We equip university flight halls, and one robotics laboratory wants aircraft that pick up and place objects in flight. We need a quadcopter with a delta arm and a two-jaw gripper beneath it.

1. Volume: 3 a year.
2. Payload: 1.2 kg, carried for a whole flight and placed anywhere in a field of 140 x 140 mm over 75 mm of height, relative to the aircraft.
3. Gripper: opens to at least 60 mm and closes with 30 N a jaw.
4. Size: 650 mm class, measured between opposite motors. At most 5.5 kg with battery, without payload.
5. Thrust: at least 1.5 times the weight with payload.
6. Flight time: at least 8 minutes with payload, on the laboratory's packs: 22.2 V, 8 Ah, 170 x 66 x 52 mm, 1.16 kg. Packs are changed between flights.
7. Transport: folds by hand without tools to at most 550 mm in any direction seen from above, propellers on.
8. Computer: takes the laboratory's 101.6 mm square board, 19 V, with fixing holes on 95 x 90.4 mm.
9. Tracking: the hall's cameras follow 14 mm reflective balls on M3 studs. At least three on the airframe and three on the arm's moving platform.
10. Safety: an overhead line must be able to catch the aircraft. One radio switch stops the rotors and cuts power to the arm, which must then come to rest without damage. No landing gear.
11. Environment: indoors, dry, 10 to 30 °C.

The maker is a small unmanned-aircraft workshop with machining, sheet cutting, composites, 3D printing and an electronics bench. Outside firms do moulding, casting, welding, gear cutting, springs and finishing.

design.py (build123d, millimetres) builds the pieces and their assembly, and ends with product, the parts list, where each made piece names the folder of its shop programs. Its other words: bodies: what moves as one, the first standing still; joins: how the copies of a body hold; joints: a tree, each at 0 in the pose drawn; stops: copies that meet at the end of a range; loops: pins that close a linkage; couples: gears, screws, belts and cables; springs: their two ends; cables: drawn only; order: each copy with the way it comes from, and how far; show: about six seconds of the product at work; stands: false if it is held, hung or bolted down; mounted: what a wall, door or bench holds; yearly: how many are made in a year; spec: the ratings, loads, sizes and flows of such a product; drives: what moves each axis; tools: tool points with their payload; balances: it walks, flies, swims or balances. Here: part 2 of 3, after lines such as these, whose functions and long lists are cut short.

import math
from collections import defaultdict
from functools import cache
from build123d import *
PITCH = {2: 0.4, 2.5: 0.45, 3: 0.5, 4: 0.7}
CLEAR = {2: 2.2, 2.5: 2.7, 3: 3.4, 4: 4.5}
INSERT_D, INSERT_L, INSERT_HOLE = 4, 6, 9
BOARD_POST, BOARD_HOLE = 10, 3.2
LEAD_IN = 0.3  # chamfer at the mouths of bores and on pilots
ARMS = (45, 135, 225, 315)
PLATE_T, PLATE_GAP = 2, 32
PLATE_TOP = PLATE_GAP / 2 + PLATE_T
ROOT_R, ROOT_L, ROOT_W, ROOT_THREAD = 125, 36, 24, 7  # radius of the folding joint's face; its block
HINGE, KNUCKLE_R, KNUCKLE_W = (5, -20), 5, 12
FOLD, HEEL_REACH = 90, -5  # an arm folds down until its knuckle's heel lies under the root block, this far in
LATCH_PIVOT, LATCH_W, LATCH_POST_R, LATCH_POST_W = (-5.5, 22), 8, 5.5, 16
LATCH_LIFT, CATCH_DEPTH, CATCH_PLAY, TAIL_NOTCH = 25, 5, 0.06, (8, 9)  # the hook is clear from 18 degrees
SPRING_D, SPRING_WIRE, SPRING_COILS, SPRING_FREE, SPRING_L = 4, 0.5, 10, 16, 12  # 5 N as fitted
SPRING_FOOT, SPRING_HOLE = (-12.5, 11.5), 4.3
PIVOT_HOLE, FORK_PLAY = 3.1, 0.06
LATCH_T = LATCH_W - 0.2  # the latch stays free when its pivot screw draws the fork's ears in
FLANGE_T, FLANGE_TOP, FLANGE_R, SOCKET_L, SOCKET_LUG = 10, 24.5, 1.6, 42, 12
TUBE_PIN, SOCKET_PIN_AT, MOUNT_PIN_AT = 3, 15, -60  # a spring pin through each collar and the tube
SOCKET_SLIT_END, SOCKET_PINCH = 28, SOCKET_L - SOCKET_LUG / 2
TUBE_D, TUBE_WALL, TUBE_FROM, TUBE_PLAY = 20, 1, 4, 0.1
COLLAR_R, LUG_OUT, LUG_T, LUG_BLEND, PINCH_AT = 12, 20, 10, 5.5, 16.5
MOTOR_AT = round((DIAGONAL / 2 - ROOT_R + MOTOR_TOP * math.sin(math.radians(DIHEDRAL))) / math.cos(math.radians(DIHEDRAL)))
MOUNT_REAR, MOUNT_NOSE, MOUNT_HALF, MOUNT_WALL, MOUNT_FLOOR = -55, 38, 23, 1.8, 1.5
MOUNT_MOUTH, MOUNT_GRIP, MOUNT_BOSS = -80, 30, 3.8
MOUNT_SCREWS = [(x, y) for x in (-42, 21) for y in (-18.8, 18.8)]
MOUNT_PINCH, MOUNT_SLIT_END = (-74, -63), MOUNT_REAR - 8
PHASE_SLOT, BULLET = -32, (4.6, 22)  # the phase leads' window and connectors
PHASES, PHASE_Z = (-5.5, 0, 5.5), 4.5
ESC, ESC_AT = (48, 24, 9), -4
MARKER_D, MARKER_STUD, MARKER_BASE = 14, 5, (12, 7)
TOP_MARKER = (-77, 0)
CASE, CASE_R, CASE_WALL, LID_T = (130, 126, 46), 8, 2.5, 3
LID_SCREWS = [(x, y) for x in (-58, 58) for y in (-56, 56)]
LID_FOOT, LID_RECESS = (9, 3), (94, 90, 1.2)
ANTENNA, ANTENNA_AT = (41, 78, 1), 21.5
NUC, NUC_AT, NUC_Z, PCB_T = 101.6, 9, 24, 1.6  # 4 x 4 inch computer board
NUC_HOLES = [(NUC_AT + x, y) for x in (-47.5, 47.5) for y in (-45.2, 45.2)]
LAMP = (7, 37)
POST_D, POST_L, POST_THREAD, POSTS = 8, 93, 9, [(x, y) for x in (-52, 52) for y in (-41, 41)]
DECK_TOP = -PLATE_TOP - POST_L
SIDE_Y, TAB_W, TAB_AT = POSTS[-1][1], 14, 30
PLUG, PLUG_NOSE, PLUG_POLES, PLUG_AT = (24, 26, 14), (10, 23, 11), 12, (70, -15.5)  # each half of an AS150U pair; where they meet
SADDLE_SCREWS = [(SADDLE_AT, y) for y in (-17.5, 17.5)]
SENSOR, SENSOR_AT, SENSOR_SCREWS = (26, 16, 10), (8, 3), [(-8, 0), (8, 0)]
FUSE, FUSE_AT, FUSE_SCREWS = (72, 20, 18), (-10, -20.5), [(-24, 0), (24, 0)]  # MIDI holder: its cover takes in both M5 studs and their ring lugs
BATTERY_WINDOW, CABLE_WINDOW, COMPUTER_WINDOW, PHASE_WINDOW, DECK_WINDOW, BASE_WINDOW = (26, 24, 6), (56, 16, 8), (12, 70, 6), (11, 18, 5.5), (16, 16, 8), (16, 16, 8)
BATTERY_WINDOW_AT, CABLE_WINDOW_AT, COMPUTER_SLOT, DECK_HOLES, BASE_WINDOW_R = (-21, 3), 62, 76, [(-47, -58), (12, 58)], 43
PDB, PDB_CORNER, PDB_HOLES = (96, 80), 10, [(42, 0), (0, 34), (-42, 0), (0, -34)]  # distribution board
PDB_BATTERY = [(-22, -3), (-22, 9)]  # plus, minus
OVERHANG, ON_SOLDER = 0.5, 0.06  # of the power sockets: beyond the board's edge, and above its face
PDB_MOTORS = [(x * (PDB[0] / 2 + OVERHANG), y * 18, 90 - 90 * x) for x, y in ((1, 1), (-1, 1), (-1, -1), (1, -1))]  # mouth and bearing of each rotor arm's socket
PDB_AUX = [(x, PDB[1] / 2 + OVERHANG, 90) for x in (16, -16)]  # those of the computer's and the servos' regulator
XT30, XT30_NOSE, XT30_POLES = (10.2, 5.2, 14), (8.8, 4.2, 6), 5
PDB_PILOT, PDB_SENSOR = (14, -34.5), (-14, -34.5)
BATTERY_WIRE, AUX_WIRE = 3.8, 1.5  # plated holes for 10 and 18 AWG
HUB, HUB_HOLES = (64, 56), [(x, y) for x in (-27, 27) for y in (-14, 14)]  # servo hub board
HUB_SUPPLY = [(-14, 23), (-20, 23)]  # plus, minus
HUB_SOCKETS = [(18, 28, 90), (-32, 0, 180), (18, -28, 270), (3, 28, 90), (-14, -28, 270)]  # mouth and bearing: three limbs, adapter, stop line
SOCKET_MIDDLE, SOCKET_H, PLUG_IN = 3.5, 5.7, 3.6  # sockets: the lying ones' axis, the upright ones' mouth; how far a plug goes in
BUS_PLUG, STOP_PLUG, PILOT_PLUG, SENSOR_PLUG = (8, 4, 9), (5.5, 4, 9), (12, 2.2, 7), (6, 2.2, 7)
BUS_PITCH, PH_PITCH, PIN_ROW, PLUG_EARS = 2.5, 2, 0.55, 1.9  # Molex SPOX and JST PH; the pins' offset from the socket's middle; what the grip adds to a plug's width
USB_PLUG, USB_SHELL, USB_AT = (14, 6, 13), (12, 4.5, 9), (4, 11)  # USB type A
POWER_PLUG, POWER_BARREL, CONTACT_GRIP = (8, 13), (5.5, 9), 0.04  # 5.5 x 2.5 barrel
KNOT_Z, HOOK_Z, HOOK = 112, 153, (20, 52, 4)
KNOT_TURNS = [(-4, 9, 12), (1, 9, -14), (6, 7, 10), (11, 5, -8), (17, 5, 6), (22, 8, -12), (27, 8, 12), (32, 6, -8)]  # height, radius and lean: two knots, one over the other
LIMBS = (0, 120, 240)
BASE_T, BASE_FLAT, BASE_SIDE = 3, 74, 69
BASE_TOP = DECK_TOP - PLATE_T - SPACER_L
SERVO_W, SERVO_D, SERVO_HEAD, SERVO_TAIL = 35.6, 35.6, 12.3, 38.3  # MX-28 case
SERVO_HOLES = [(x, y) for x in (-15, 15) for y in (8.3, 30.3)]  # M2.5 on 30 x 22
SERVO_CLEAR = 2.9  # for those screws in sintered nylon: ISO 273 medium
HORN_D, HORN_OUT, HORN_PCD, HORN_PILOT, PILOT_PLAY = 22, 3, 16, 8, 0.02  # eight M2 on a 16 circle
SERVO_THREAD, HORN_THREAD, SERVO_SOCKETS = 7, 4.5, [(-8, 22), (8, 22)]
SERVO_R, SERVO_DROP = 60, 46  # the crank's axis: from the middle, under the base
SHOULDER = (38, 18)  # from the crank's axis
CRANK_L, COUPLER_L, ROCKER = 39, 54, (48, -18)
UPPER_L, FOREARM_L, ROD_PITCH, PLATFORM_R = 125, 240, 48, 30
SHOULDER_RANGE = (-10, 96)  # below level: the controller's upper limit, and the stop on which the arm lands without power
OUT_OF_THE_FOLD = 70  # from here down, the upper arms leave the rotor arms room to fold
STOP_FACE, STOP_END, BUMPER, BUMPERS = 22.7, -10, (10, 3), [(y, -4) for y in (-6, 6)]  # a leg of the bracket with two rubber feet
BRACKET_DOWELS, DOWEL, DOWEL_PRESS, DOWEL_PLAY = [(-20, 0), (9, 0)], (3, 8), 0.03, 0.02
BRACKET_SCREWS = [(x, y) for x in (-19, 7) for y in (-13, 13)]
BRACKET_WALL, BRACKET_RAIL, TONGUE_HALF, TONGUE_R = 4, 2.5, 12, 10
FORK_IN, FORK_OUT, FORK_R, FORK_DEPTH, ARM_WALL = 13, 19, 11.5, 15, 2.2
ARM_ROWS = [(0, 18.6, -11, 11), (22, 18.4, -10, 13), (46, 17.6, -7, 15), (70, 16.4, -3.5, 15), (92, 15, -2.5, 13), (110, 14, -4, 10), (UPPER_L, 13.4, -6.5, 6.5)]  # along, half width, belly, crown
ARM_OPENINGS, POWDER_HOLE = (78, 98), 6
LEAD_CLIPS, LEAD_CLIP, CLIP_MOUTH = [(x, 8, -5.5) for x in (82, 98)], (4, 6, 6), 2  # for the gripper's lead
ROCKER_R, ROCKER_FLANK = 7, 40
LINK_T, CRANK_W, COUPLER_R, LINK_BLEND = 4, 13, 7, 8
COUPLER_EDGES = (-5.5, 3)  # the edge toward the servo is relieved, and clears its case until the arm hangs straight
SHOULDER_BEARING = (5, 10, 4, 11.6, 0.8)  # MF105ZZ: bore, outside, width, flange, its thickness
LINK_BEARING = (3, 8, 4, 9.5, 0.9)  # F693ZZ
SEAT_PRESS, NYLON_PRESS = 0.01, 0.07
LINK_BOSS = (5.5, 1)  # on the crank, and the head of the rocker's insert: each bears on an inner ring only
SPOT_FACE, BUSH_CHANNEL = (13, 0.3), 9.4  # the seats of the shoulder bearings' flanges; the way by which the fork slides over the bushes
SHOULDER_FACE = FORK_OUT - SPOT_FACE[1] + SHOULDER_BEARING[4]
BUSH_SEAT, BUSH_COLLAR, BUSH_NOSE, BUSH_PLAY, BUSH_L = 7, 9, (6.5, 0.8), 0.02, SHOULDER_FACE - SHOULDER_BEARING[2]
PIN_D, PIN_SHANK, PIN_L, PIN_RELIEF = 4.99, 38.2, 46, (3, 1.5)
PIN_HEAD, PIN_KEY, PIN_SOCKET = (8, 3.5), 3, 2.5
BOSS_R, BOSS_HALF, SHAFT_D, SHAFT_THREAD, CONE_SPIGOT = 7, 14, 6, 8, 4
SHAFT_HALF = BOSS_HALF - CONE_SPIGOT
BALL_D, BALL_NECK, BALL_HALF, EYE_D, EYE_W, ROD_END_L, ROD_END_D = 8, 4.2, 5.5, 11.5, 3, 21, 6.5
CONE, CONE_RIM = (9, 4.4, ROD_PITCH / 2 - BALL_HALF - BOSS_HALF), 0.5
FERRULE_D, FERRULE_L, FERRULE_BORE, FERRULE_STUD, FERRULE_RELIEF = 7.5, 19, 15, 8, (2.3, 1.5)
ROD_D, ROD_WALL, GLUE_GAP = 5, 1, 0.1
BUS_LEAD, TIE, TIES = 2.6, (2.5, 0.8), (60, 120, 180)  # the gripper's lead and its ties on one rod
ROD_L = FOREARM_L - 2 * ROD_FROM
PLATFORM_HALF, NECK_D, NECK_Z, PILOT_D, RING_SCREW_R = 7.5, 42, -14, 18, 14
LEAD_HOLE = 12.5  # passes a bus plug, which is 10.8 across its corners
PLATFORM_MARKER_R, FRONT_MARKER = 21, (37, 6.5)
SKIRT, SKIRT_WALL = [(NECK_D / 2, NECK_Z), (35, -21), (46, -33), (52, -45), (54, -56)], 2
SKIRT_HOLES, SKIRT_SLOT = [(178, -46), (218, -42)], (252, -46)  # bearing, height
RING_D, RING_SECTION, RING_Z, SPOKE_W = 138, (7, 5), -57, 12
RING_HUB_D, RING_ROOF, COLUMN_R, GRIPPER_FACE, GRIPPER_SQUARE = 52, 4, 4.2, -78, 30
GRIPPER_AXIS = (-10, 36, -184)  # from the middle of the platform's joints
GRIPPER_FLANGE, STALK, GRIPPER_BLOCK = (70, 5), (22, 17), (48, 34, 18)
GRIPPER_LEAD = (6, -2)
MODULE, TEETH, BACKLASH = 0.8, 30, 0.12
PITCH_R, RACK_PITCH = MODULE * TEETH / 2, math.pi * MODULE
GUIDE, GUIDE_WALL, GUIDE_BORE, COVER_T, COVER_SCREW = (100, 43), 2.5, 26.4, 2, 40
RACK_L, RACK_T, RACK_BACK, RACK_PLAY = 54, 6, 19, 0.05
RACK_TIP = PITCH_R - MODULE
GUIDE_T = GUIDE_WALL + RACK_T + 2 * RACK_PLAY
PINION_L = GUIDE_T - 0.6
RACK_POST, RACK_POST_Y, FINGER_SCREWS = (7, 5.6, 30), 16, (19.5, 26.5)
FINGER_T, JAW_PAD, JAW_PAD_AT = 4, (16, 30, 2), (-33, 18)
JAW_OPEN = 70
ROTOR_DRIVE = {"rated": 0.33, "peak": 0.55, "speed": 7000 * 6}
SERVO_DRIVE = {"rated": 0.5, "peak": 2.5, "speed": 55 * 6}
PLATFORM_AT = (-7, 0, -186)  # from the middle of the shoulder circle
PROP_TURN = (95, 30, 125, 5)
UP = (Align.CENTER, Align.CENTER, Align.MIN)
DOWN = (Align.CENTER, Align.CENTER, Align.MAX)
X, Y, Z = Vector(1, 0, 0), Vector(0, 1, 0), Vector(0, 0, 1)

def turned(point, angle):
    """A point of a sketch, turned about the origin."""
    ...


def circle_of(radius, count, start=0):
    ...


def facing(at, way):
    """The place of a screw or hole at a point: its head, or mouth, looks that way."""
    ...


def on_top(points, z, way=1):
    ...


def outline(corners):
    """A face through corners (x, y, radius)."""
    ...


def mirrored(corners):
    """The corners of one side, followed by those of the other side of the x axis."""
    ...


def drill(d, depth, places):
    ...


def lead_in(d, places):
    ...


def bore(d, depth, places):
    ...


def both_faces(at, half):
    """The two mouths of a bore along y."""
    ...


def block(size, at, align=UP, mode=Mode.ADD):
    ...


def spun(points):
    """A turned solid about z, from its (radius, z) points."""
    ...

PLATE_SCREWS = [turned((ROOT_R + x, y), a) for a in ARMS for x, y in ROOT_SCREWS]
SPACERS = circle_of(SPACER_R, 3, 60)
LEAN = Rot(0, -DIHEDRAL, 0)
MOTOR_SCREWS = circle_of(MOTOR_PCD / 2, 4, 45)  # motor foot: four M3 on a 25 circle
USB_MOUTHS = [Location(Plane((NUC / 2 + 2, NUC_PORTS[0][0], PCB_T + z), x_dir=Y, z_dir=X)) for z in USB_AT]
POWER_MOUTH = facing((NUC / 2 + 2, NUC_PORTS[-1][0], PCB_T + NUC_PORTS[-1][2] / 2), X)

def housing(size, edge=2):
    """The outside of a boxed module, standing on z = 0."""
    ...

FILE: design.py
@cache
def make_bullet():
    with BuildPart() as pair:
        Cylinder(BULLET[0] / 2, BULLET[1])
        chamfer(pair.edges().filter_by(GeomType.CIRCLE), 0.8)
    return pair.part


@cache
def make_plug(size, pitch):
    """A crimp housing with its key rib. It stands on its nose; the lead leaves at the top."""
    width, thick, length = size
    with BuildPart() as plug:
        Box(*size, align=UP)
        chamfer(plug.edges().group_by(Axis.Z)[0], LEAD_IN)
        block((width / 3, 0.4, length - 1), (0, thick / 2 + 0.2, 1))
        block((width + PLUG_EARS, thick, 1.5), (0, 0, length), DOWN)
        with Locations((0, PIN_ROW, 0)), GridLocations(pitch, 0, int(width / pitch), 1):
            Box(0.8, 0.8, length - 2, align=UP, mode=Mode.SUBTRACT)
    return plug.part


@cache
def make_usb_plug():
    with BuildPart() as plug:
        add(housing(USB_PLUG))
        Box(*USB_SHELL, align=DOWN)
    return plug.part


@cache
def make_power_plug():
    (d, length), (barrel, deep) = POWER_PLUG, POWER_BARREL
    return spun([(0, -deep), (barrel / 2, -deep), (barrel / 2, 0), (d / 2, 0), (d / 2, length - 4), (d / 2 - 1.5, length), (0, length)])


def bare_board(shape, holes):
    """holes: the places for each diameter."""
    with BuildPart() as board:
        with BuildSketch():
            add(shape)
            for d, points in holes.items():
                with Locations(*points):
                    Circle(d / 2, mode=Mode.SUBTRACT)
        extrude(amount=PCB_T)
    return board.part


def board_corners(size, cut):
    x, y = size[0] / 2, size[1] / 2
    return mirrored([(x, y - cut, 0), (x - cut, y, 0), (cut - x, y, 0), (-x, y - cut, 0)])


PDB_EDGE, HUB_EDGE = board_corners(PDB, PDB_CORNER), board_corners(HUB, 3)


@cache
def make_distribution_board():
    return bare_board(outline(PDB_EDGE), {BOARD_HOLE: PDB_HOLES, BATTERY_WIRE: PDB_BATTERY})


@cache
def make_servo_hub():
    return bare_board(outline(HUB_EDGE), {BOARD_HOLE: HUB_HOLES, AUX_WIRE: HUB_SUPPLY})


@cache
def make_snap_hook():
    width, height, wire = HOOK
    with BuildPart() as hook:
        with BuildSketch(Plane.XZ):
            with Locations((0, height / 2)):
                SlotOverall(height, width, rotation=90)
                SlotOverall(height - 2 * wire, width - 2 * wire, rotation=90, mode=Mode.SUBTRACT)
        extrude(amount=wire / 2, both=True)
        fillet(hook.edges().filter_by(lambda e: abs(e.center().Y) > 1), 0.45 * wire)
        with Locations(((width - wire) / 2, 0, height / 2)):
            Cylinder(0.8 * wire, 14)
    return hook.part


@cache
def make_knot():
    with BuildPart() as knot:
        for z, radius, lean in KNOT_TURNS:
            with Locations((0, 0, z)):
                Torus(radius, 3.6, rotation=(lean, lean / 2, 0))
    return knot.part


# ================================================================ delta arm
BASE_SCREWS = [turned((SERVO_R + x, y), a) for a in LIMBS for x, y in BRACKET_SCREWS]
BASE_DOWELS = [turned((SERVO_R + x, y), a) for a in LIMBS for x, y in BRACKET_DOWELS]
BASE_WINDOWS = circle_of(BASE_WINDOW_R, 3, 60)
HORN_SCREWS = circle_of(HORN_PCD / 2, 4, 45)


@cache
def make_arm_base():
    half = (BASE_SIDE - BASE_FLAT / 2) / math.sin(math.radians(60))
    with BuildPart() as base:
        with BuildSketch():
            add(outline([(*turned((BASE_FLAT, y), a), 10) for a in LIMBS for y in (-half, half)]))
            with Locations(*BASE_SCREWS, *HUB_HOLES):
                Circle(CLEAR[3] / 2, mode=Mode.SUBTRACT)
            with Locations(*SPACERS):
                Circle(CLEAR[4] / 2, mode=Mode.SUBTRACT)
            with Locations(*BASE_DOWELS):
                Circle((DOWEL[0] + DOWEL_PLAY) / 2, mode=Mode.SUBTRACT)
            with Locations(*BASE_WINDOWS):  # for the servo leads
                Circle(BASE_WINDOW[2], mode=Mode.SUBTRACT)
            Circle(18, mode=Mode.SUBTRACT)  # lightening
        extrude(amount=BASE_T)
    return base.part


@cache
def make_servo_case():
    """Origin where the output's axis leaves the gear cover; the case reaches down z and along +y."""
    half = SERVO_W / 2
    with BuildPart() as case:
        with BuildSketch():
            add(outline([(half, SERVO_TAIL, 2), (-half, SERVO_TAIL, 2), (-half, 5 - SERVO_HEAD, 1), (5 - half, -SERVO_HEAD, 1), (half - 5, -SERVO_HEAD, 1), (half, 5 - SERVO_HEAD, 1)]))
        extrude(amount=-SERVO_D)
        for z in (-9, 8 - SERVO_D):  # seams of gear cover, middle case and board cover
            with BuildSketch(Plane.XY.offset(z)):
                with Locations((0, (SERVO_TAIL - SERVO_HEAD) / 2)):
                    Rectangle(SERVO_W + 2, SERVO_HEAD + SERVO_TAIL + 2)
                    Rectangle(SERVO_W - 0.8, SERVO_HEAD + SERVO_TAIL - 0.8, mode=Mode.SUBTRACT)
            extrude(amount=-0.5, mode=Mode.SUBTRACT)
        drill(HORN_D + 0.6, HORN_THREAD - HORN_OUT + 0.2, on_top([(0, 0)], 0))
        drill(6.05, 9, on_top([(0, 0)], 0))
        drill(2.5, SERVO_THREAD, on_top(SERVO_HOLES, 0))
        drill(4, 1.5, on_top([(x, y) for x in (-12, 12) for y in (-5, 34)], -SERVO_D, -1))
        drill(16, 0.6, on_top([(0, 0)], -SERVO_D, -1))
        with Locations(*on_top(SERVO_SOCKETS, -SERVO_D)):
            Box(BUS_PLUG[0] + 0.2, BUS_PLUG[1] + 1, PLUG_IN, align=UP, mode=Mode.SUBTRACT)
    return case.part


@cache
def make_servo_horn():
    back = HORN_OUT - HORN_THREAD
    with BuildPart() as horn:
        add(spun([(0, -8.95), (3, -8.95), (3, back), (HORN_D / 2, back), (HORN_D / 2, HORN_OUT), (HORN_PILOT / 2, HORN_OUT), (HORN_PILOT / 2, HORN_OUT + 2), (0, HORN_OUT + 2)]))
        drill(2, HORN_THREAD, on_top(circle_of(HORN_PCD / 2, 8), HORN_OUT))
    return horn.part


@cache
def make_shoulder_bracket():
    """Origin on the crank's axis in the limb's middle plane, x outward. It cradles the servo, and carries the shoulder on a tongue and its stop on a leg."""
    inner, roof = SERVO_W / 2 + 0.2, SERVO_TAIL + 0.2
    outer, front = inner + BRACKET_WALL, SERVO_D / 2
    (x, z), nose = SHOULDER, turned((TONGUE_R, 0), 42)
    with BuildPart() as bracket:
        with BuildSketch(Plane.XZ.offset(-front)):  # roof and walls
            add(outline([(-outer - 3, SERVO_DROP, 1), (-outer - 3, roof - 3, 1), (-outer, roof - 8, 3), (-outer, -8, 1.5), (-inner, -8, 0.5), (-inner, roof, 0),
                         (inner, roof, 0), (inner, 3, 0.5), (outer, 3, 1.5), (outer, SERVO_DROP, 1)]))
        extrude(amount=SERVO_D + BRACKET_RAIL)
        with BuildSketch(Plane.XZ.offset(front)):  # rails for the servo's screws
            for side in (-1, 1):
                add(outline([(side * (inner + 1), 3, 0), (side * (inner + 1), roof + 1, 0), (side * 6, roof + 1, 0), (side * 11, roof - 6, 2), (side * 11, 3, 2)][::side]))
        extrude(amount=BRACKET_RAIL)
        with BuildSketch(Plane.XZ):  # leg and tongue
            add(outline([(inner, z, 0), (inner, STOP_END, 1), (STOP_FACE, STOP_END, 0.5), (STOP_FACE, z - TONGUE_R, 3), (x, z - TONGUE_R, 0), (x + nose[0], z + nose[1], 0), (outer + 3, SERVO_DROP - 3, 8), (outer - 1, SERVO_DROP - 2, 0)]))
            with Locations(SHOULDER):
                Circle(TONGUE_R)
        extrude(amount=TONGUE_HALF, both=True)
        drill(HORN_D + 1.6, BRACKET_RAIL, [facing((0, -front - BRACKET_RAIL, 0), -Y)])
        bore(BUSH_SEAT, TONGUE_HALF + 1, both_faces((x, 0, z), TONGUE_HALF))
        drill(SERVO_CLEAR, BRACKET_RAIL, [facing((u, -front - BRACKET_RAIL, v), -Y) for u, v in SERVO_HOLES])
        bore(INSERT_D, SERVO_DROP - roof, on_top(BRACKET_SCREWS, SERVO_DROP))
        bore(DOWEL[0] - DOWEL_PRESS, DOWEL[1] - BASE_T, on_top(BRACKET_DOWELS, SERVO_DROP))
    return bracket.part


def arm_skin(rows, wall=0):
    with BuildPart(mode=Mode.PRIVATE) as skin:
        for x, half, belly, crown in rows:
            with BuildSketch(Plane.YZ.offset(x)):
                with Locations((0, (belly + crown) / 2)):
                    RectangleRounded(2 * (half - wall), crown - belly - 2 * wall, 4.5 - wall)
        loft()
    return skin.part


@cache
def make_upper_arm():
    """An arched box beam. Origin on the shoulder's axis, x toward the elbow."""
    flank = math.radians(ROCKER_FLANK)
    tip, root = ROCKER[1] - ROCKER_R / math.sin(flank), -3
    spread = (root - tip) * math.tan(flank)
    with BuildPart() as arm:
        add(arm_skin(ARM_ROWS))
        add(arm_skin(ARM_ROWS[1:-1], ARM_WALL), mode=Mode.SUBTRACT)  # hollow
        Cylinder(FORK_R, 2 * FORK_OUT, rotation=(90, 0, 0))
        with Locations((UPPER_L, 0, 0)):
            Cylinder(BOSS_R, 2 * BOSS_HALF, rotation=(90, 0, 0))
        with BuildSketch(Plane.XZ):  # the rocker's lug
            add(outline([(ROCKER[0] - spread, root, 0), (ROCKER[0], tip, ROCKER_R), (ROCKER[0] + spread, root, 0)]))
        extrude(amount=FORK_IN, both=True)
        block((2 * FORK_DEPTH, 2 * FORK_IN, 4 * FORK_R), (0, 0, -2 * FORK_R), mode=Mode.SUBTRACT)
        block((FORK_R, 2 * (BUSH_L + 0.1), BUSH_CHANNEL), (-FORK_R / 2, 0, 0), Align.CENTER, Mode.SUBTRACT)
        drill(*SPOT_FACE, both_faces((0, 0, 0), FORK_OUT))
        bore(SHOULDER_BEARING[1] - NYLON_PRESS, FORK_OUT, both_faces((0, 0, 0), FORK_OUT - SPOT_FACE[1]))
        bore(SHAFT_D - NYLON_PRESS, BOSS_HALF + 1, both_faces((UPPER_L, 0, 0), BOSS_HALF))
        bore(INSERT_D, INSERT_HOLE, [facing((ROCKER[0], -FORK_IN, ROCKER[1]), -Y)])
        drill(POWDER_HOLE, 10, on_top([(x, 0) for x in ARM_OPENINGS], -6, -1))
        with Locations(*LEAD_CLIPS):  # the lead is pressed in from below
            block(LEAD_CLIP, (0, 0, 0.5), Align.CENTER)
            Cylinder(BUS_LEAD / 2 + 0.1, LEAD_CLIP[0], rotation=(0, 90, 0), mode=Mode.SUBTRACT)
            Box(LEAD_CLIP[0], CLIP_MOUTH, LEAD_CLIP[2], align=DOWN, mode=Mode.SUBTRACT)
    return arm.part


@cache
def make_crank():
    with BuildPart() as crank:
        with BuildSketch():
            Circle(HORN_D / 2)
            with Locations((CRANK_L / 2, 0)):
                SlotCenterToCenter(CRANK_L, CRANK_W)
            fillet(vertices().filter_by(lambda v: 0 < v.X < HORN_D / 2), LINK_BLEND)
            Circle((HORN_PILOT + PILOT_PLAY) / 2, mode=Mode.SUBTRACT)
            with Locations(*HORN_SCREWS):
                Circle(CLEAR[2] / 2, mode=Mode.SUBTRACT)
        extrude(amount=LINK_T)
        with Locations((CRANK_L, 0)):
            Cylinder(LINK_BOSS[0] / 2, LINK_BOSS[1], align=DOWN)
            Hole(3 / 2)
        lead_in(HORN_PILOT + PILOT_PLAY, on_top([(0, 0)], 0, -1))
    return crank.part


@cache
def make_coupler():
    eyes = [(0, 0), (COUPLER_L, 0)]
    with BuildPart() as coupler:
        with BuildSketch():
            with Locations(*eyes):
                Circle(COUPLER_R)
            with Locations((0, COUPLER_EDGES[0])):
                Rectangle(COUPLER_L, COUPLER_EDGES[1] - COUPLER_EDGES[0], align=Align.MIN)
            fillet(vertices().filter_by(lambda v: round(v.Y, 2) in COUPLER_EDGES), LINK_BLEND)
        extrude(amount=LINK_T)
        bore(LINK_BEARING[1] - SEAT_PRESS, LINK_T, on_top(eyes, LINK_T) + on_top(eyes, 0, -1))
    return coupler.part


def sleeve(outside, length, bore):
    with BuildPart() as ring:
        Cylinder(outside / 2, length, align=UP)
        Hole(bore / 2)
    return ring.part


def bush_profile():
    """(radius, z) from the spigot's end to the nose."""
    spigot, (nose, high) = (BUSH_SEAT - BUSH_PLAY) / 2, BUSH_NOSE
    return [(spigot - LEAD_IN, 0), (spigot, LEAD_IN), (spigot, TONGUE_HALF), (BUSH_COLLAR / 2, TONGUE_HALF), (BUSH_COLLAR / 2, BUSH_L - high), (nose / 2, BUSH_L - high), (nose / 2, BUSH_L)]


@cache
def make_shoulder_bush():
    """Two meet in the tongue, so that the pin's nut tightens on metal. The fork slides over their noses with its bearings in."""
    with BuildPart() as bush:
        add(spun([(0, 0), *bush_profile(), (0, BUSH_L)]))
        Hole((SHOULDER_BEARING[0] + BUSH_PLAY) / 2)
    return bush.part


def pin_profile():
    """(radius, z) from the head's top to the tip."""
    (head, high), (neck, wide) = PIN_HEAD, PIN_RELIEF
    return [(head / 2 - 0.4, high), (head / 2, high - 0.4), (head / 2, 0), (PIN_D / 2, 0), (PIN_D / 2, 0.3 - PIN_SHANK), (PIN_D / 2 - 0.3, -PIN_SHANK),
            (neck / 2, -PIN_SHANK), (neck / 2, -PIN_SHANK - wide), (2, -PIN_SHANK - wide), (2, 0.5 - PIN_L), (1.5, -PIN_L)]


@cache
def make_shoulder_pin():
    """Origin under the head; M4 at the tip."""
    with BuildPart() as pin:
        add(spun([(0, PIN_HEAD[1]), *pin_profile(), (0, -PIN_L)]))
        with BuildSketch(Plane.XY.offset(PIN_HEAD[1])):
            RegularPolygon(PIN_KEY / 2, 6, major_radius=False)
        extrude(amount=-PIN_SOCKET, mode=Mode.SUBTRACT)
        drill(PIN_KEY, PIN_SOCKET + 0.5, on_top([(0, 0)], PIN_HEAD[1]))
    return pin.part


@cache
def make_cross_shaft():
    """Pressed into its boss between two cones; the rod ends' screws draw these against it."""
    with BuildPart() as shaft:
        Cylinder(SHAFT_D / 2, 2 * SHAFT_HALF, align=UP)
        chamfer(shaft.edges().filter_by(GeomType.CIRCLE), 0.3)
        Hole((3 - PITCH[3]) / 2)
        drill(3, SHAFT_THREAD, on_top([(0, 0)], 2 * SHAFT_HALF) + on_top([(0, 0)], 0, -1))
    return shaft.part


def cone_profile():
    """(radius, z) from the spigot's end to the tip."""
    foot, top, height = CONE
    return [(SHAFT_D / 2 - LEAD_IN, -CONE_SPIGOT), (SHAFT_D / 2, LEAD_IN - CONE_SPIGOT), (SHAFT_D / 2, 0), (foot / 2, 0), (foot / 2, CONE_RIM), (top / 2, height)]


@cache
def make_cone():
    """Its spigot is pressed into the boss, up to the shoulder at z = 0."""
    return spun([(PIVOT_HOLE / 2, -CONE_SPIGOT), *cone_profile(), (PIVOT_HOLE / 2, CONE[2])])


@cache
def make_rod_end_ball():
    with BuildPart() as ball:
        Sphere(BALL_D / 2)
        Cylinder(BALL_NECK / 2, 2 * BALL_HALF)
        Hole(3.04 / 2)
    return ball.part


@cache
def make_rod_end_eye():
    """Origin in the ball's middle; the shank points along z, the eye is open along y."""
    with BuildPart() as eye:
        Cylinder(EYE_D / 2, EYE_W, rotation=(90, 0, 0))
        add(spun([(0, 4.5), (EYE_W / 2 - 0.1, 4.5), (ROD_END_D / 2, 10), (ROD_END_D / 2, ROD_END_L), (0, ROD_END_L)]))
        Sphere(BALL_D / 2 + 0.02, rotation=(90, 0, 0), mode=Mode.SUBTRACT)
        drill(3, FERRULE_STUD + 2, on_top([(0, 0)], ROD_END_L))
    return eye.part


def ferrule_profile():
    """(radius, z) from the stud's tip to the mouth."""
    neck, wide = FERRULE_RELIEF
    return [(1.1, -FERRULE_STUD), (1.5, 0.4 - FERRULE_STUD), (1.5, -wide), (neck / 2, -wide), (neck / 2, 0), (ROD_END_D / 2, 0), (FERRULE_D / 2, 2), (FERRULE_D / 2, FERRULE_L - 0.3), (FERRULE_D / 2 - 0.3, FERRULE_L)]


@cache
def make_ferrule():
    """Origin on the shoulder that meets the rod end."""
    with BuildPart() as ferrule:
        add(spun([(0, -FERRULE_STUD), *ferrule_profile(), (0, FERRULE_L)]))
        bore(ROD_D + GLUE_GAP, FERRULE_BORE, on_top([(0, 0)], FERRULE_L))
    return ferrule.part


@cache
def make_forearm_rod():
    return sleeve(ROD_D, ROD_L, ROD_D - 2 * ROD_WALL)


@cache
def make_cable_tie():
    width, thick = TIE
    with BuildPart() as tie:
        with BuildSketch():
            for more, mode in ((2 * thick, Mode.ADD), (0, Mode.SUBTRACT)):
                with Locations((0, -BUS_LEAD / 2)):
                    SlotCenterToCenter(BUS_LEAD, ROD_D + more, rotation=90, mode=mode)
        extrude(amount=width / 2, both=True)
        block((2, 3, width + 1), (ROD_D / 2 + thick + 0.8, -BUS_LEAD / 2, 0), Align.CENTER)
    return tie.part


RING_SCREWS = circle_of(RING_SCREW_R, 3, 60)
GRIPPER_SCREWS = [(x, y) for x in (-GRIPPER_SQUARE / 2, GRIPPER_SQUARE / 2) for y in (-GRIPPER_SQUARE / 2, GRIPPER_SQUARE / 2)]  # gripper face: four M3 on a 30 square
FRONT_SEAT = Rot(0, 0, LIMBS[2]) * facing((FRONT_MARKER[0], 0, FRONT_MARKER[1]), X)


@cache
def make_platform():
    """Origin in the middle of the six balls."""
    mouths = [Rot(0, 0, a) * mouth for a in LIMBS for mouth in both_faces((PLATFORM_R, 0, 0), BOSS_HALF)]
    with BuildPart() as platform:
        with BuildSketch():
            add(outline([(*turned((PLATFORM_R, y), a), 1) for a in LIMBS for y in (1 - BOSS_HALF, BOSS_HALF - 1)]))
        extrude(amount=PLATFORM_HALF, both=True)
        with PolarLocations(PLATFORM_R, 3):
            Cylinder(BOSS_R, 2 * BOSS_HALF, rotation=(90, 0, 0))
        Cylinder(NECK_D / 2, -NECK_Z, align=DOWN)
        Cylinder(PILOT_D / 2, 2 - NECK_Z, align=DOWN)
        chamfer(platform.edges().sort_by(Axis.Z)[0], 2 * LEAD_IN)
        with Locations(FRONT_SEAT):
            Cylinder(4, 9, align=DOWN)
        drill(CONE[0] + 1, 6, [mouth * Pos(0, 0, 6) for mouth in mouths])  # seats for the cones
        bore(SHAFT_D - NYLON_PRESS, BOSS_HALF + 1, mouths)
        Hole(LEAD_HOLE / 2)
        bore(INSERT_D, INSERT_HOLE, on_top(RING_SCREWS, NECK_Z, -1))
        bore(INSERT_D, INSERT_L + 1, [FRONT_SEAT])
    return platform.part


@cache
def make_ring():
    """A domed skirt with a guard ring on three spokes; the hub inside carries the gripper. Same origin as the platform."""
    hub = RING_HUB_D / 2
    inside = [(hub, NECK_Z - RING_ROOF - 1), *[(r - SKIRT_WALL * k, z - SKIRT_WALL * (1.3 - k)) for (r, z), k in zip(SKIRT[1:-1], (0.4, 0.8, 1))], (SKIRT[-1][0] - SKIRT_WALL, SKIRT[-1][1])]
    with BuildPart() as ring:
        with BuildSketch(Plane.XZ):
            with BuildLine():
                Spline(*SKIRT)
                Line(SKIRT[-1], inside[-1])
                Spline(*inside)
                Polyline(inside[0], (hub, GRIPPER_FACE), (hub - SKIRT_WALL, GRIPPER_FACE), (hub - SKIRT_WALL, NECK_Z - RING_ROOF),
                         (PILOT_D / 2 + 0.15, NECK_Z - RING_ROOF), (PILOT_D / 2 + 0.15, NECK_Z), SKIRT[0])
            make_face()
            with Locations(((RING_D - RING_SECTION[0]) / 2, RING_Z)):
                RectangleRounded(*RING_SECTION, 2)
        revolve(axis=Axis.Z)
        with Locations((0, 0, RING_Z - 1.5)), PolarLocations(SKIRT[-1][0] + 5, 3, 60):
            Box(13, SPOKE_W, 3.5, align=UP)
        with Locations(*on_top(GRIPPER_SCREWS, GRIPPER_FACE)):
            Cylinder(COLUMN_R, NECK_Z - RING_ROOF - GRIPPER_FACE, align=UP)
        bore(INSERT_D, INSERT_HOLE, on_top(GRIPPER_SCREWS, GRIPPER_FACE, -1))
        drill(CLEAR[3], RING_ROOF, on_top(RING_SCREWS, NECK_Z))
        drill(9, 18, [Rot(0, 0, a) * facing((SKIRT[-1][0] + 4, 0, z), X) for a, z in SKIRT_HOLES])
        with BuildSketch(Plane(Rot(0, 0, SKIRT_SLOT[0]) * Plane.YZ.offset(SKIRT[-1][0] + 4).location * Pos(0, SKIRT_SLOT[1]))):
            SlotOverall(15, 5)
        extrude(amount=-14, mode=Mode.SUBTRACT)
    return ring.part


# ================================================================ gripper
GRIPPER_PLANE = Plane(GRIPPER_AXIS, x_dir=-X, z_dir=Y)
GUIDE_SCREWS = [p for p in SERVO_HOLES if p[1] < GUIDE[1] / 2]
BLOCK_SCREWS = [p for p in SERVO_HOLES if p[1] > GUIDE[1] / 2]
COVER_SCREWS = [(-COVER_SCREW, 0), (COVER_SCREW, 0)]
RACK_Z = HORN_OUT + GUIDE_WALL + RACK_PLAY
POST_FROM = JAW_PAD[2] + FINGER_T  # from a jaw's gripping face to its rack's post
RACK_END = POST_FROM + RACK_POST[0]


@cache
def make_gripper_frame():
    """Flange, stalk and the block that holds servo and guide. Same origin as the platform."""
    width, high, deep = GRIPPER_BLOCK
    seat, top = GUIDE[1] / 2 + 0.3, GRIPPER_FACE - GRIPPER_AXIS[2]
    with BuildPart() as frame:
        with Locations((0, 0, GRIPPER_FACE)):
            Cylinder(GRIPPER_FLANGE[0] / 2, GRIPPER_FLANGE[1], align=DOWN)
            Cylinder(GRIPPER_SQUARE * math.sqrt(0.5) - COLUMN_R - 0.2, 2, align=UP)  # pilot between the hub's columns
        chamfer(frame.edges().sort_by(Axis.Z)[-1], 2 * LEAD_IN)
        with BuildSketch(GRIPPER_PLANE.offset(HORN_OUT)):  # stalk
            add(outline([(x * s, y, r) for s in (1, -1) for x, y, r in [(STALK[0] / 2, SERVO_TAIL + 0.2, 0), (STALK[0] / 2, top - 16, 12), (STALK[0] / 2 + 8, top - 4, 0), (STALK[0] / 2 + 8, top, 0)][::s]]))
        extrude(amount=-STALK[1] - HORN_OUT)
        with BuildSketch(GRIPPER_PLANE):  # the servo's face plate
            add(outline([(-SERVO_W / 2 - 2, 2, 2), (SERVO_W / 2 + 2, 2, 2), (SERVO_W / 2 + 2, seat + 2, 0), (-SERVO_W / 2 - 2, seat + 2, 0)]))
            Circle(GUIDE_BORE / 2, mode=Mode.SUBTRACT)
        extrude(amount=HORN_OUT)
        with BuildSketch(GRIPPER_PLANE):
            add(outline([(-width / 2, seat, 1), (width / 2, seat, 1), (width / 2, seat + high, 6), (-width / 2, seat + high, 6)]))
        extrude(amount=deep - 3)
        with BuildSketch(GRIPPER_PLANE.offset(HORN_OUT)):  # pockets for the screws
            with Locations((0, seat + high / 2)), GridLocations(width / 2 - 1.5, 0, 2, 1):
                RectangleRounded(width / 2 - 4.5, high - 6, 3)
        extrude(amount=deep, mode=Mode.SUBTRACT)
        drill(SERVO_CLEAR, HORN_OUT, [GRIPPER_PLANE.location * p for p in on_top(SERVO_HOLES, HORN_OUT)])
        drill(CLEAR[3], GRIPPER_FLANGE[1], on_top(GRIPPER_SCREWS, GRIPPER_FACE))
        drill(LEAD_HOLE, GRIPPER_FLANGE[1] + 2, on_top([GRIPPER_LEAD], GRIPPER_FACE + 2))
    return frame.part


@cache
def make_rack_guide():
    with BuildPart() as guide:
        with BuildSketch():
            RectangleRounded(*GUIDE, 2)
        extrude(amount=GUIDE_T)
        with Locations((0, 0, GUIDE_WALL)), GridLocations(0, RACK_TIP + RACK_BACK, 1, 2):
            Box(GUIDE[0], RACK_BACK - RACK_TIP + 2 * RACK_PLAY, GUIDE_T, align=UP, mode=Mode.SUBTRACT)
        Hole(GUIDE_BORE / 2)
        drill(CLEAR[2.5], GUIDE_T, on_top(GUIDE_SCREWS, GUIDE_T))
        drill(2.5, GUIDE_T, on_top(COVER_SCREWS, GUIDE_T))
    return guide.part

@cache
def make_guide_cover():
    """The ends of its slots stop the jaws."""
    start, end = POST_FROM - 0.5, JAW_OPEN / 2 + RACK_END
    with BuildPart() as cover:
        with BuildSketch():
            RectangleRounded(*GUIDE, 2)
            Circle(HORN_PCD / 2 + 2.6, mode=Mode.SUBTRACT)
            with Locations(*[(s * (start + end) / 2, s * RACK_POST_Y) for s in (-1, 1)]):
                Rectangle(end - start, RACK_POST[1] + 0.6, mode=Mode.SUBTRACT)
            with Locations(*GUIDE_SCREWS, *COVER_SCREWS):
                Circle(CLEAR[2.5] / 2, mode=Mode.SUBTRACT)
        extrude(amount=COVER_T)
    return cover.part


@cache
def make_pinion():
    """Involute teeth, 20 degrees; a tooth points along x."""
    base, root, tip = PITCH_R * math.cos(math.radians(20)), PITCH_R - 1.25 * MODULE, PITCH_R + MODULE
    involute = lambda r: math.degrees(math.tan(math.acos(base / r)) - math.acos(base / r))
    half = lambda r: math.degrees((math.pi * MODULE - BACKLASH) / 4 / PITCH_R) + involute(PITCH_R) - involute(max(r, base))
    radii = [root, base + 0.1, PITCH_R, (PITCH_R + tip) / 2, tip]
    with BuildPart() as pinion:
        with BuildSketch():
            with BuildLine():
                for k in range(TEETH):
                    a = 360 * k / TEETH
                    rising, falling = ([turned((r, 0), a + s * half(r)) for r in radii] for s in (-1, 1))
                    Spline(*rising)
                    RadiusArc(rising[-1], falling[-1], -tip)
                    Spline(*falling)
                    RadiusArc(falling[0], turned((root, 0), a + 360 / TEETH - half(root)), -root)
            make_face()
            Circle((HORN_PILOT + PILOT_PLAY) / 2, mode=Mode.SUBTRACT)
            with Locations(*HORN_SCREWS):
                Circle(CLEAR[2] / 2, mode=Mode.SUBTRACT)
        extrude(amount=PINION_L)
        lead_in(HORN_PILOT + PILOT_PLAY, on_top([(0, 0)], 0, -1) + on_top([(0, 0)], PINION_L))
    return pinion.part


@cache
def make_rack():
    """Drawn with the jaws shut and a gap over the pinion's middle; the teeth point to -y, the finger's post stands at the +x end."""
    slope, root = math.tan(math.radians(20)), PITCH_R + 1.25 * MODULE
    gap = lambda y: (RACK_PITCH + BACKLASH) / 4 - (y - PITCH_R) * slope
    with BuildPart() as rack:
        with BuildSketch():
            with Locations((RACK_END, RACK_BACK)):
                Rectangle(RACK_L, RACK_BACK - RACK_TIP, align=Align.MAX)
            with Locations(*[(k * RACK_PITCH, 0) for k in range(round((RACK_END - RACK_L) / RACK_PITCH), round(RACK_END / RACK_PITCH) + 1)]):
                Polygon((-gap(RACK_TIP), RACK_TIP), (gap(RACK_TIP), RACK_TIP), (gap(root), root), (-gap(root), root), align=None, mode=Mode.SUBTRACT)
        extrude(amount=RACK_T)
        block((*RACK_POST[:2], RACK_POST[2] - RACK_Z), (RACK_END - RACK_POST[0] / 2, RACK_POST_Y, 0))
        drill(2.5, RACK_POST[0], [facing((RACK_END, RACK_POST_Y, z - RACK_Z), X) for z in FINGER_SCREWS])
    return rack.part


@cache
def make_finger():
    """Drawn in the gripper's y and z. It has holes for either rack, and its foot reaches under the guide."""
    (y, z), (high, deep, _) = JAW_PAD_AT, JAW_PAD
    top, back = GUIDE[1] / 2 - 0.5, FINGER_SCREWS[0] - 3.5
    with BuildPart() as finger:
        with BuildSketch():
            add(outline([(top, back, 2), (top, RACK_POST[2] + 1, 5), (-top, z + deep / 2 + 1, 20), (y - high / 2 - 1, z + deep / 2 + 1, 3),
                         (y - high / 2 - 1, z - deep / 2 - 1, 3), (y + high / 2 + 1, z - deep / 2 - 1, 2), (y + high / 2 + 1, back, 2)]))
            with Locations(*[(s * RACK_POST_Y, v) for s in (-1, 1) for v in FINGER_SCREWS]):
                Circle(CLEAR[2.5] / 2, mode=Mode.SUBTRACT)
        extrude(amount=FINGER_T)
    return finger.part


@cache
def make_jaw_pad():
    with BuildPart() as pad:
        with BuildSketch():
            RectangleRounded(*JAW_PAD[:2], 2)
        extrude(amount=JAW_PAD[2])
    return pad.part


# ================================================================ where each copy goes, in the order of assembly
places, bodies = defaultdict(list), {"frame": []}
joins, joints, loops, couples, drives, cables, stops, springs, order = [], [], [], [], [], [], [], [], []
FINGER_TIP = GRIPPER_AXIS[2] + JAW_PAD_AT[0] - JAW_PAD[0] / 2 - 1
MID = Pos(0, 0, BASE_T + SERVO_DROP - SHOULDER[1] - BASE_TOP - PLATFORM_AT[2] - FINGER_TIP)  # the finger tips are at z = 0


def point(at, *local):
    return (at * Pos(*local)).position


def way_of(at, local):
    return point(at, local) - at.position


def copy_of(piece, at, body="frame"):
    places[piece].append(at)
    bodies.setdefault(body, []).append(name := f"{piece}-{len(places[piece])}")
    return name


def put(names, way, travel, steps=order, **more):
    steps.append({"put": list(names), "from": [round(v, 6) for v in Vector(way).normalized()], "travel": travel, **more})


def fit(piece, ats, travel, body="frame", steps=order, way=Z):
    """Copies that go in side by side, each from its own z (or the way given)."""
    names = [copy_of(piece, at, body) for at in ats]
    put(names, way_of(ats[0], way), travel, steps)
    return names


def screws(kind, d, length, frame, ats, body="frame", steps=order):
    return fit(f"{kind} screw M{d}x{length}", [frame * at for at in ats], length + 3, body, steps)


def pressed(piece, ats, host, travel, body="frame", steps=order):
    joins.extend([name, host, "press"] for name in fit(piece, ats, travel, body, steps))


def inserts(host, frame, ats, body, steps):
    pressed("Insert M3", [frame * at for at in ats], host, INSERT_L + 2, body, steps)


def stuck(piece, at, host, travel=15, body="frame", steps=order, way=Z):
    joins.append([name := fit(piece, [at], travel, body, steps, way)[0], host, "glue"])
    return name


def group(name, steps, way, travel, into=order):
    into.append({"group": name, "steps": steps})
    put([f"@{name}"], way, travel, into)


def hinge(name, on, at, axis, **more):
    joints.append({"name": name, "type": "hinge", "on": on, "moves": name, "at": list(at), "axis": list(axis), **more})


def bearing(kind, at, host, outer_body, inner_body, steps):
    rings = [copy_of(f"{kind} bearing outer ring", at, outer_body), copy_of(f"{kind} bearing inner ring", at, inner_body)]
    put(rings, way_of(at, Z), 8, steps)
    joins.append([rings[0], host, "press"])


def ball_seats(host, at, body, steps):
    """A cross shaft and its two cones, pressed into a boss along y."""
    pressed("Cross shaft", [at * facing((0, -SHAFT_HALF, 0), Y)], host, 2 * BOSS_HALF, body, steps)
    for mouth in both_faces((0, 0, 0), BOSS_HALF):
        pressed("Cone", [at * mouth], host, 2 * CONE_SPIGOT, body, steps)


# ---- bottom plate with the main plug, fuse, sensor, distribution board and posts
ROOTS = [MID * Rot(0, 0, a) * Pos(ROOT_R, 0, 0) for a in ARMS]
TUBES = [root * LEAN for root in ROOTS]
MOUNTS = [tube * Pos(MOTOR_AT, 0, 0) for tube in TUBES]
fit("Bottom plate", [MID * Pos(0, 0, -PLATE_TOP)], 10)
FLOOR = MID * Pos(0, 0, PLATE_T / 2 - PLATE_TOP)
fit("Battery grommet", [FLOOR * Pos(*BATTERY_WINDOW_AT)], 8)
fit("Side grommet", [FLOOR * Pos(0, y) for y in (-CABLE_WINDOW_AT, CABLE_WINDOW_AT)], 8)
root_blocks = fit("Root block", ROOTS, 40)
screws("Button", 3, 8, MID, on_top(PLATE_SCREWS, -PLATE_TOP, -1))
fit("Board post", [MID * at for at in on_top(PDB_HOLES, -PLATE_GAP / 2)], 15)
screws("Button", 3, 6, MID, on_top(PDB_HOLES, -PLATE_TOP, -1))
hung = lambda at: MID * Pos(*at, -PLATE_TOP) * Rot(180, 0, 0)
MATING, steps = hung(PLUG_AT) * Pos(0, 0, PLUG[2] / 2), []
inserts(fit("Plug saddle", [MATING], 5, steps=steps)[0], MATING, on_top(SADDLE_SCREWS, -PLUG[2] / 2, -1), "frame", steps)
battery_plug, = fit("Battery plug", [MATING], 20, steps=steps, way=-Z)
group("main plug", steps, -Z, 20)
screws("Button", 3, 8, hung(PLUG_AT), on_top(SADDLE_SCREWS, -PLATE_T, -1))
for piece, at, holes in (("Main fuse", FUSE_AT, FUSE_SCREWS), ("Current sensor", SENSOR_AT, SENSOR_SCREWS)):
    fit(piece, [hung(at)], 15)
    screws("Button", 3, 6, hung(at), on_top(holes, -PLATE_T, -1))
PDB_TOP = -PLATE_GAP / 2 + BOARD_POST + PCB_T
fit("Distribution board", [MID * Pos(0, 0, PDB_TOP - PCB_T)], 20)
screws("Button", 3, 6, MID, on_top(PDB_HOLES, PDB_TOP))
for piece, at in (("Autopilot plug", PDB_PILOT), ("Sensor plug", PDB_SENSOR)):
    fit(piece, [MID * Pos(*at, PDB_TOP + SOCKET_H - PLUG_IN)], 8)
MOTOR_PLUGS, AUX_PLUGS = ([MID * Pos(x, y, PDB_TOP + ON_SOLDER + XT30_NOSE[1] / 2) * Rot(0, 0, a) * Plane.YZ.location for x, y, a in mouths] for mouths in (PDB_MOTORS, PDB_AUX))
fit("Deck post", [MID * at for at in on_top(POSTS, DECK_TOP)], 20, way=-Z)
screws("Button", 4, 10, MID, on_top(POSTS, -PLATE_GAP / 2))

# ---- rotor arms: the two at the nose are red, and one diagonal turns each way
MOTORS = [mount * Pos(0, 0, COLLAR_R + PLATE_T) for mount in MOUNTS]
folds = []
for k, (root, tube, mount, motor) in enumerate(zip(root_blocks, TUBES, MOUNTS, MOTORS)):
    latch, boom, rotor = (f"{name} {k + 1}" for name in ("latch", "rotor arm", "rotor"))
    socket, = fit("Tube socket", [tube], 20, boom, way=X)
    screws("Cap", 3, 25, tube, [facing((HINGE[0], -ROOT_W / 2, HINGE[1]), -Y)])
    coil, = fit("Latch spring", [seat := tube * Pos(SPRING_FOOT[0], 0, SPRING_FOOT[1])], 20)
    catch, = fit("Latch", [tube * Plane.XZ.offset(-LATCH_T / 2).location], 20, latch, way=Y)
    screws("Button", 3, 16, tube, [facing((LATCH_PIVOT[0], -LATCH_POST_W / 2, LATCH_PIVOT[1]), -Y)])
    pipe, = fit("Rotor tube", [tube * Plane((TUBE_FROM, 0, 0), x_dir=Y, z_dir=X).location], SOCKET_L, boom)
    pressed("Spring pin", [tube * facing((SOCKET_PIN_AT, 0, 0), -Y)], socket, 2 * COLLAR_R + 2, boom)
    screws("Cap", 3, 10, tube, [facing((SOCKET_PINCH, -LUG_T / 2, -PINCH_AT), -Y)], boom)
    tray, = fit("Red motor mount" if point(mount, X).X < 0 else "Black motor mount", [mount], MOUNT_GRIP + 5, boom, way=X)
    pressed("Spring pin", [mount * Pos(MOUNT_PIN_AT, 0, 0)], tray, 2 * COLLAR_R + 2, boom)
    screws("Cap", 3, 10, mount, on_top([(x, -PINCH_AT) for x in MOUNT_PINCH], LUG_T / 2), boom)
    joins += [[socket, pipe, "clamp"], [tray, pipe, "clamp"]]
    stuck("Speed controller", mount * Pos(ESC_AT, 0, MOUNT_FLOOR - COLLAR_R), tray, 30, boom)
    fit("Lead plug", MOTOR_PLUGS[k:k + 1], 10)
    fit("Phase connector", [mount * Plane.YZ.location * Pos(y, PHASE_Z) for y in PHASES], 15, boom, way=Y)
    steps = []
    fit("Motor plate", [mount * Pos(0, 0, COLLAR_R)], 5, boom, steps)
    fit("Motor grommet", [motor * Pos(PHASE_SLOT, 0, -PLATE_T / 2)], 8, boom, steps)
    unit = [copy_of("Motor stator", motor, boom), copy_of("Motor bell", motor * Rot(0, 0, PROP_TURN[k]), rotor)]
    put(unit, way_of(motor, Z), 10, steps)
    screws("Button", 3, 6, motor, on_top(MOTOR_SCREWS, -PLATE_T, -1), boom, steps)
    group(f"motor {k + 1}", steps, way_of(motor, Z), 15)
    screws("Cap", 3, 35, motor, on_top(MOUNT_SCREWS, 0), boom)
    fit("Locknut M3", [mount * at for at in on_top(MOUNT_SCREWS, -COLLAR_R, -1)], 12, boom)
    fit("Marker", [mount * facing((MOUNT_NOSE, 0, 0), X)], 10, boom)
    hinge(latch, "frame", point(tube, LATCH_PIVOT[0], 0, LATCH_PIVOT[1]), way_of(tube, -Y), range=[0, LATCH_LIFT])
    hinge(boom, "frame", point(tube, HINGE[0], 0, HINGE[1]), way_of(tube, Y), range=[0, FOLD], holds_by=[catch, socket], after={latch: LATCH_LIFT, rotor: -PROP_TURN[k]})
    folds.append(joints[-1])
    hinge(rotor, boom, motor.position, way_of(motor, Z))
    springs.append({"copy": coil, "from": ["frame", list(seat.position)], "to": [latch, list(point(seat, 0, 0, SPRING_L))]})
    stops += [{"joint": joint, "at": at, "between": pair} for joint, at, pair in ((latch, 0, [catch, socket]), (latch, LATCH_LIFT, [catch, root]), (boom, 0, [socket, root]), (boom, FOLD, [socket, root]))]
    drives.append({"joint": rotor, "by": unit, **ROTOR_DRIVE})

# ---- top plate with the computer
ROOF = MID * Pos(0, 0, PLATE_TOP)
LID = ROOF * Pos(0, 0, CASE[2])
steps = []
case, = fit("Computer case", [ROOF], 10, steps=steps)
inserts(case, ROOF, on_top(LID_SCREWS, CASE[2]) + on_top(NUC_HOLES, NUC_Z), "frame", steps)
inserts(case, ROOF, on_top(NUC_HOLES, 0, -1), "frame", steps)
top_plate, = fit("Top plate", [ROOF * Pos(0, 0, -PLATE_T)], 10, steps=steps, way=-Z)
fit("Computer grommet", [ROOF * Pos(COMPUTER_SLOT, 0, -PLATE_T / 2)], 8, steps=steps)
screws("Button", 3, 8, ROOF, on_top(NUC_HOLES, -PLATE_T, -1), steps=steps)
joins.append([fit("Power lamp", [ROOF * facing((CASE_WALL + 1 - CASE[0] / 2, *LAMP), -X)], 12, steps=steps, way=-Z)[0], case, "glue"])
group("top", steps, Z, 40)
screws("Button", 3, 8, MID, on_top(PLATE_SCREWS, PLATE_TOP))
computer, = fit("Computer", [COMPUTER := ROOF * Pos(NUC_AT, 0, NUC_Z)], 45)
screws("Button", 3, 8, ROOF, on_top(NUC_HOLES, NUC_Z + PCB_T))
USB_PLUGS, DC_PLUG = [COMPUTER * at for at in USB_MOUTHS], COMPUTER * POWER_MOUTH
joins += [[plug, computer, "press"] for plug in fit("USB plug", USB_PLUGS, 15) + fit("Power plug", [DC_PLUG], 15)]
lid, = fit("Computer lid", [LID], 10)
screws("Cap", 3, 12, LID, on_top(LID_SCREWS, LID_T + LID_FOOT[1]))
for x in (-ANTENNA_AT, ANTENNA_AT):
    stuck("Antenna", LID * Pos(x, 0, LID_T - LID_RECESS[2]), lid)
stuck("Marker base", ROOF * Pos(*TOP_MARKER), top_plate)
fit("Marker", [ROOF * Pos(*TOP_MARKER, MARKER_BASE[1])], 10)

# ---- deck and arm base, with the three servos
DECK, BASE = MID * Pos(0, 0, DECK_TOP), MID * Pos(0, 0, BASE_TOP)
AXES = [BASE * Rot(0, 0, a) * Pos(SERVO_R, 0, -BASE_T - SERVO_DROP) for a in LIMBS]  # on each crank's axis
PLATFORM = BASE * Pos(0, 0, SHOULDER[1] - BASE_T - SERVO_DROP) * Pos(*PLATFORM_AT)
SIDEWAYS = Plane.XZ.location  # x outward, y up, z toward the linkage's side


def elbow_angle(start, end, first, second, side):
    """The direction of the first of two links that reach from start to end."""
    reach = math.dist(start, end)
    return math.degrees(math.atan2(end[1] - start[1], end[0] - start[0]) + side * math.acos((first ** 2 + reach ** 2 - second ** 2) / (2 * first * reach)))


def rocker_pin(shoulder):
    return tuple(a + b for a, b in zip(SHOULDER, turned(ROCKER, -shoulder)))


def crank_angle(shoulder):
    return elbow_angle((0, 0), rocker_pin(shoulder), CRANK_L, COUPLER_L, -1)


def shoulder_angle(k):
    ball = (AXES[k].inverse() * PLATFORM * Rot(0, 0, LIMBS[k]) * Pos(PLATFORM_R, 0, 0)).position
    return -elbow_angle(SHOULDER, (ball.X, ball.Z), UPPER_L, math.sqrt(FOREARM_L ** 2 - ball.Y ** 2), 1)


SHOULDERS = [shoulder_angle(k) for k in range(3)]
SERVOS = [axis * SIDEWAYS * Pos(0, 0, SERVO_D / 2) for axis in AXES]
HORNS = [servo * Rot(0, 0, crank_angle(a)) for servo, a in zip(SERVOS, SHOULDERS)]
UPPER_ARMS = [axis * Pos(SHOULDER[0], 0, SHOULDER[1]) * Rot(0, a, 0) for axis, a in zip(AXES, SHOULDERS)]
HUB_TOP = BASE_TOP + BOARD_POST + PCB_T


def crank_turns(*shoulders):
    return {f"crank {k + 1}": round(crank_angle(SHOULDERS[k]) - crank_angle(a), 1) for k, a in enumerate(shoulders)}


for fold in folds:
    fold["after"].update(crank_turns(*[OUT_OF_THE_FOLD] * 3))

base_steps = []
fit("Arm base", [BASE * Pos(0, 0, -BASE_T)], 5, steps=base_steps)
fit("Base grommet", [BASE * at for at in on_top(BASE_WINDOWS, -BASE_T / 2)], 8, steps=base_steps)
bumpers = []
for k, (axis, servo) in enumerate(zip(AXES, SERVOS)):
    steps = []
    bracket, = fit("Shoulder bracket", [axis], 5, steps=steps)
    inserts(bracket, axis, on_top(BRACKET_SCREWS, SERVO_DROP), "frame", steps)
    pressed("Dowel", [axis * at for at in on_top(BRACKET_DOWELS, SERVO_DROP + BASE_T - DOWEL[1])], bracket, DOWEL[1], steps=steps)
    bumpers.append([stuck("Bumper", axis * facing((STOP_FACE, y, z), -X), bracket, 5, steps=steps, way=-Z) for y, z in BUMPERS])
    unit = [copy_of("Servo case", servo), copy_of("Servo horn", HORNS[k], f"crank {k + 1}")]
    put(unit, way_of(servo, -Z), 50, steps)
    screws("Button", 2.5, 8, servo, on_top(SERVO_HOLES, BRACKET_RAIL), steps=steps)
    group(f"shoulder {k + 1}", steps, -Z, 20, base_steps)
    screws("Button", 3, 8, axis, on_top(BRACKET_SCREWS, SERVO_DROP + BASE_T), steps=base_steps)
    hinge(f"crank {k + 1}", "frame", axis.position, way_of(axis, Y), range=[round(crank_angle(SHOULDERS[k]) - crank_angle(a), 1) for a in SHOULDER_RANGE])
    drives.append({"joint": f"crank {k + 1}", "by": unit, **SERVO_DRIVE})
fit("Board post", [BASE * at for at in on_top(HUB_HOLES, 0)], 15, steps=base_steps)
screws("Button", 3, 8, BASE, on_top(HUB_HOLES, -BASE_T, -1), steps=base_steps)
fit("Servo hub", [BASE * Pos(0, 0, BOARD_POST)], 20, steps=base_steps)
screws("Button", 3, 6, MID, on_top(HUB_HOLES, HUB_TOP), steps=base_steps)
HUB_PLUGS = [MID * Pos(x, y, HUB_TOP + SOCKET_MIDDLE) * Rot(0, 0, a) * Plane.YZ.offset(-PLUG_IN).location for x, y, a in HUB_SOCKETS]
servo_plug = lambda servo, k: servo * Pos(*SERVO_SOCKETS[k], PLUG_IN - SERVO_D) * Rot(180, 0, 0)
for at in [*HUB_PLUGS[:-1], *(servo_plug(servo, 0) for servo in SERVOS), servo_plug(SERVOS[0], 1)]:
    fit("Bus plug", [at], 7, steps=base_steps)
fit("Stop plug", HUB_PLUGS[-1:], 7, steps=base_steps)

steps = []
deck, = fit("Deck", [DECK * Pos(0, 0, -PLATE_T)], 10, steps=steps)
fit("Deck grommet", [DECK * at for at in on_top(DECK_HOLES, -PLATE_T / 2)], 8, steps=steps)
fit("Base spacer", [BASE * at for at in on_top(SPACERS, 0)], 10, steps=steps, way=-Z)
screws("Button", 4, 8, DECK, on_top(SPACERS, 0), steps=steps)
stuck("Battery pad", DECK, deck, steps=steps)
SIDES = [DECK * Rot(0, 0, a) * Pos(0, -SIDE_Y, POST_L / 2) * SIDEWAYS for a in (0, 180)]
side_plates = fit("Side plate", [side * Pos(0, 0, -PLATE_T / 2) for side in SIDES], 10, steps=steps, way=Y)
group("deck", steps, -Z, 110)
screws("Button", 4, 10, DECK, on_top(POSTS, -PLATE_T, -1))
group("arm base", base_steps, -Z, 30)
screws("Button", 4, 10, BASE, on_top(SPACERS, -BASE_T, -1))

# ---- upper arms and four-bars
CRANK_FACE = SERVO_D / 2 + HORN_OUT
COUPLER_FACE = FORK_IN + LINK_BOSS[1] + LINK_BEARING[4]  # from the limb's middle plane
for k, (axis, arm, horn) in enumerate(zip(AXES, UPPER_ARMS, HORNS)):
    crank, coupler, upper = (f"{name} {k + 1}" for name in ("crank", "coupler", "upper arm"))
    for side in (-1, 1):
        fit("Shoulder bush", [arm * facing((0, 0, 0), side * Y)], 24)
    steps = []
    beam, = fit("Upper arm", [arm], 5, upper, steps)
    pressed("Headed insert", [arm * facing((ROCKER[0], -FORK_IN, ROCKER[1]), -Y)], beam, INSERT_L + 2, upper, steps)
    ball_seats(beam, arm * Pos(UPPER_L, 0, 0), upper, steps)
    for mouth in both_faces((0, 0, 0), SHOULDER_FACE):
        bearing("Shoulder", arm * mouth, beam, upper, "frame", steps)
    group(upper, steps, way_of(arm, X), 40)
    fit("Shoulder pin", [arm * facing((0, -SHOULDER_FACE, 0), -Y)], PIN_L + 2)
    fit("Locknut M4", [arm * facing((0, SHOULDER_FACE, 0), Y)], 10)

    pin, lug = turned((CRANK_L, 0), crank_angle(SHOULDERS[k])), rocker_pin(SHOULDERS[k])
    link = axis * SIDEWAYS * Pos(*pin, 0) * Rot(0, 0, math.degrees(math.atan2(lug[1] - pin[1], lug[0] - pin[0])))
    steps = []
    bar, = fit("Coupler", [link * Pos(0, 0, COUPLER_FACE)], 5, coupler, steps)
    bearing("Link", link * Pos(0, 0, CRANK_FACE - LINK_BOSS[1]), bar, coupler, crank, steps)
    bearing("Link", link * facing((COUPLER_L, 0, FORK_IN + LINK_BOSS[1]), -Z), bar, coupler, upper, steps)
    fit("Crank", [horn * Pos(0, 0, HORN_OUT)], 5, crank, steps)
    screws("Cap", 3, 10, link, [facing((0, 0, CRANK_FACE - LINK_BOSS[1] - LINK_BEARING[2]), -Z)], crank, steps)
    group(f"linkage {k + 1}", steps, way_of(link, Z), 20)
    screws("Cap", 2, 8, horn, on_top(HORN_SCREWS, HORN_OUT + LINK_T), crank)
    screws("Cap", 3, 12, link, [Pos(COUPLER_L, 0, FORK_IN + LINK_BOSS[1] + LINK_BEARING[2])], upper)
    hinge(upper, "frame", arm.position, way_of(arm, Y), range=[round(a - SHOULDERS[k], 1) for a in SHOULDER_RANGE])
    stops.append({"joint": upper, "at": joints[-1]["range"][1], "between": [beam, bumpers[k][0]]})
    hinge(coupler, crank, point(link, 0, 0, COUPLER_FACE + LINK_T / 2), way_of(axis, Y))
    loops.append({"between": [coupler, upper], "at": list(point(link, COUPLER_L, 0, COUPLER_FACE + LINK_T / 2)), "axis": list(way_of(axis, Y))})

# ---- platform and forearms
WRISTS = [PLATFORM * Rot(0, 0, a) * Pos(PLATFORM_R, 0, 0) for a in LIMBS]
steps = []
platform, = fit("Platform", [PLATFORM], 5, "platform", steps)
inserts(platform, PLATFORM, on_top(RING_SCREWS, NECK_Z, -1), "platform", steps)
inserts(platform, PLATFORM, [FRONT_SEAT], "platform", steps)
for wrist in WRISTS:
    ball_seats(platform, wrist, "platform", steps)
group("platform", steps, -Z, 20)
RODS = {}
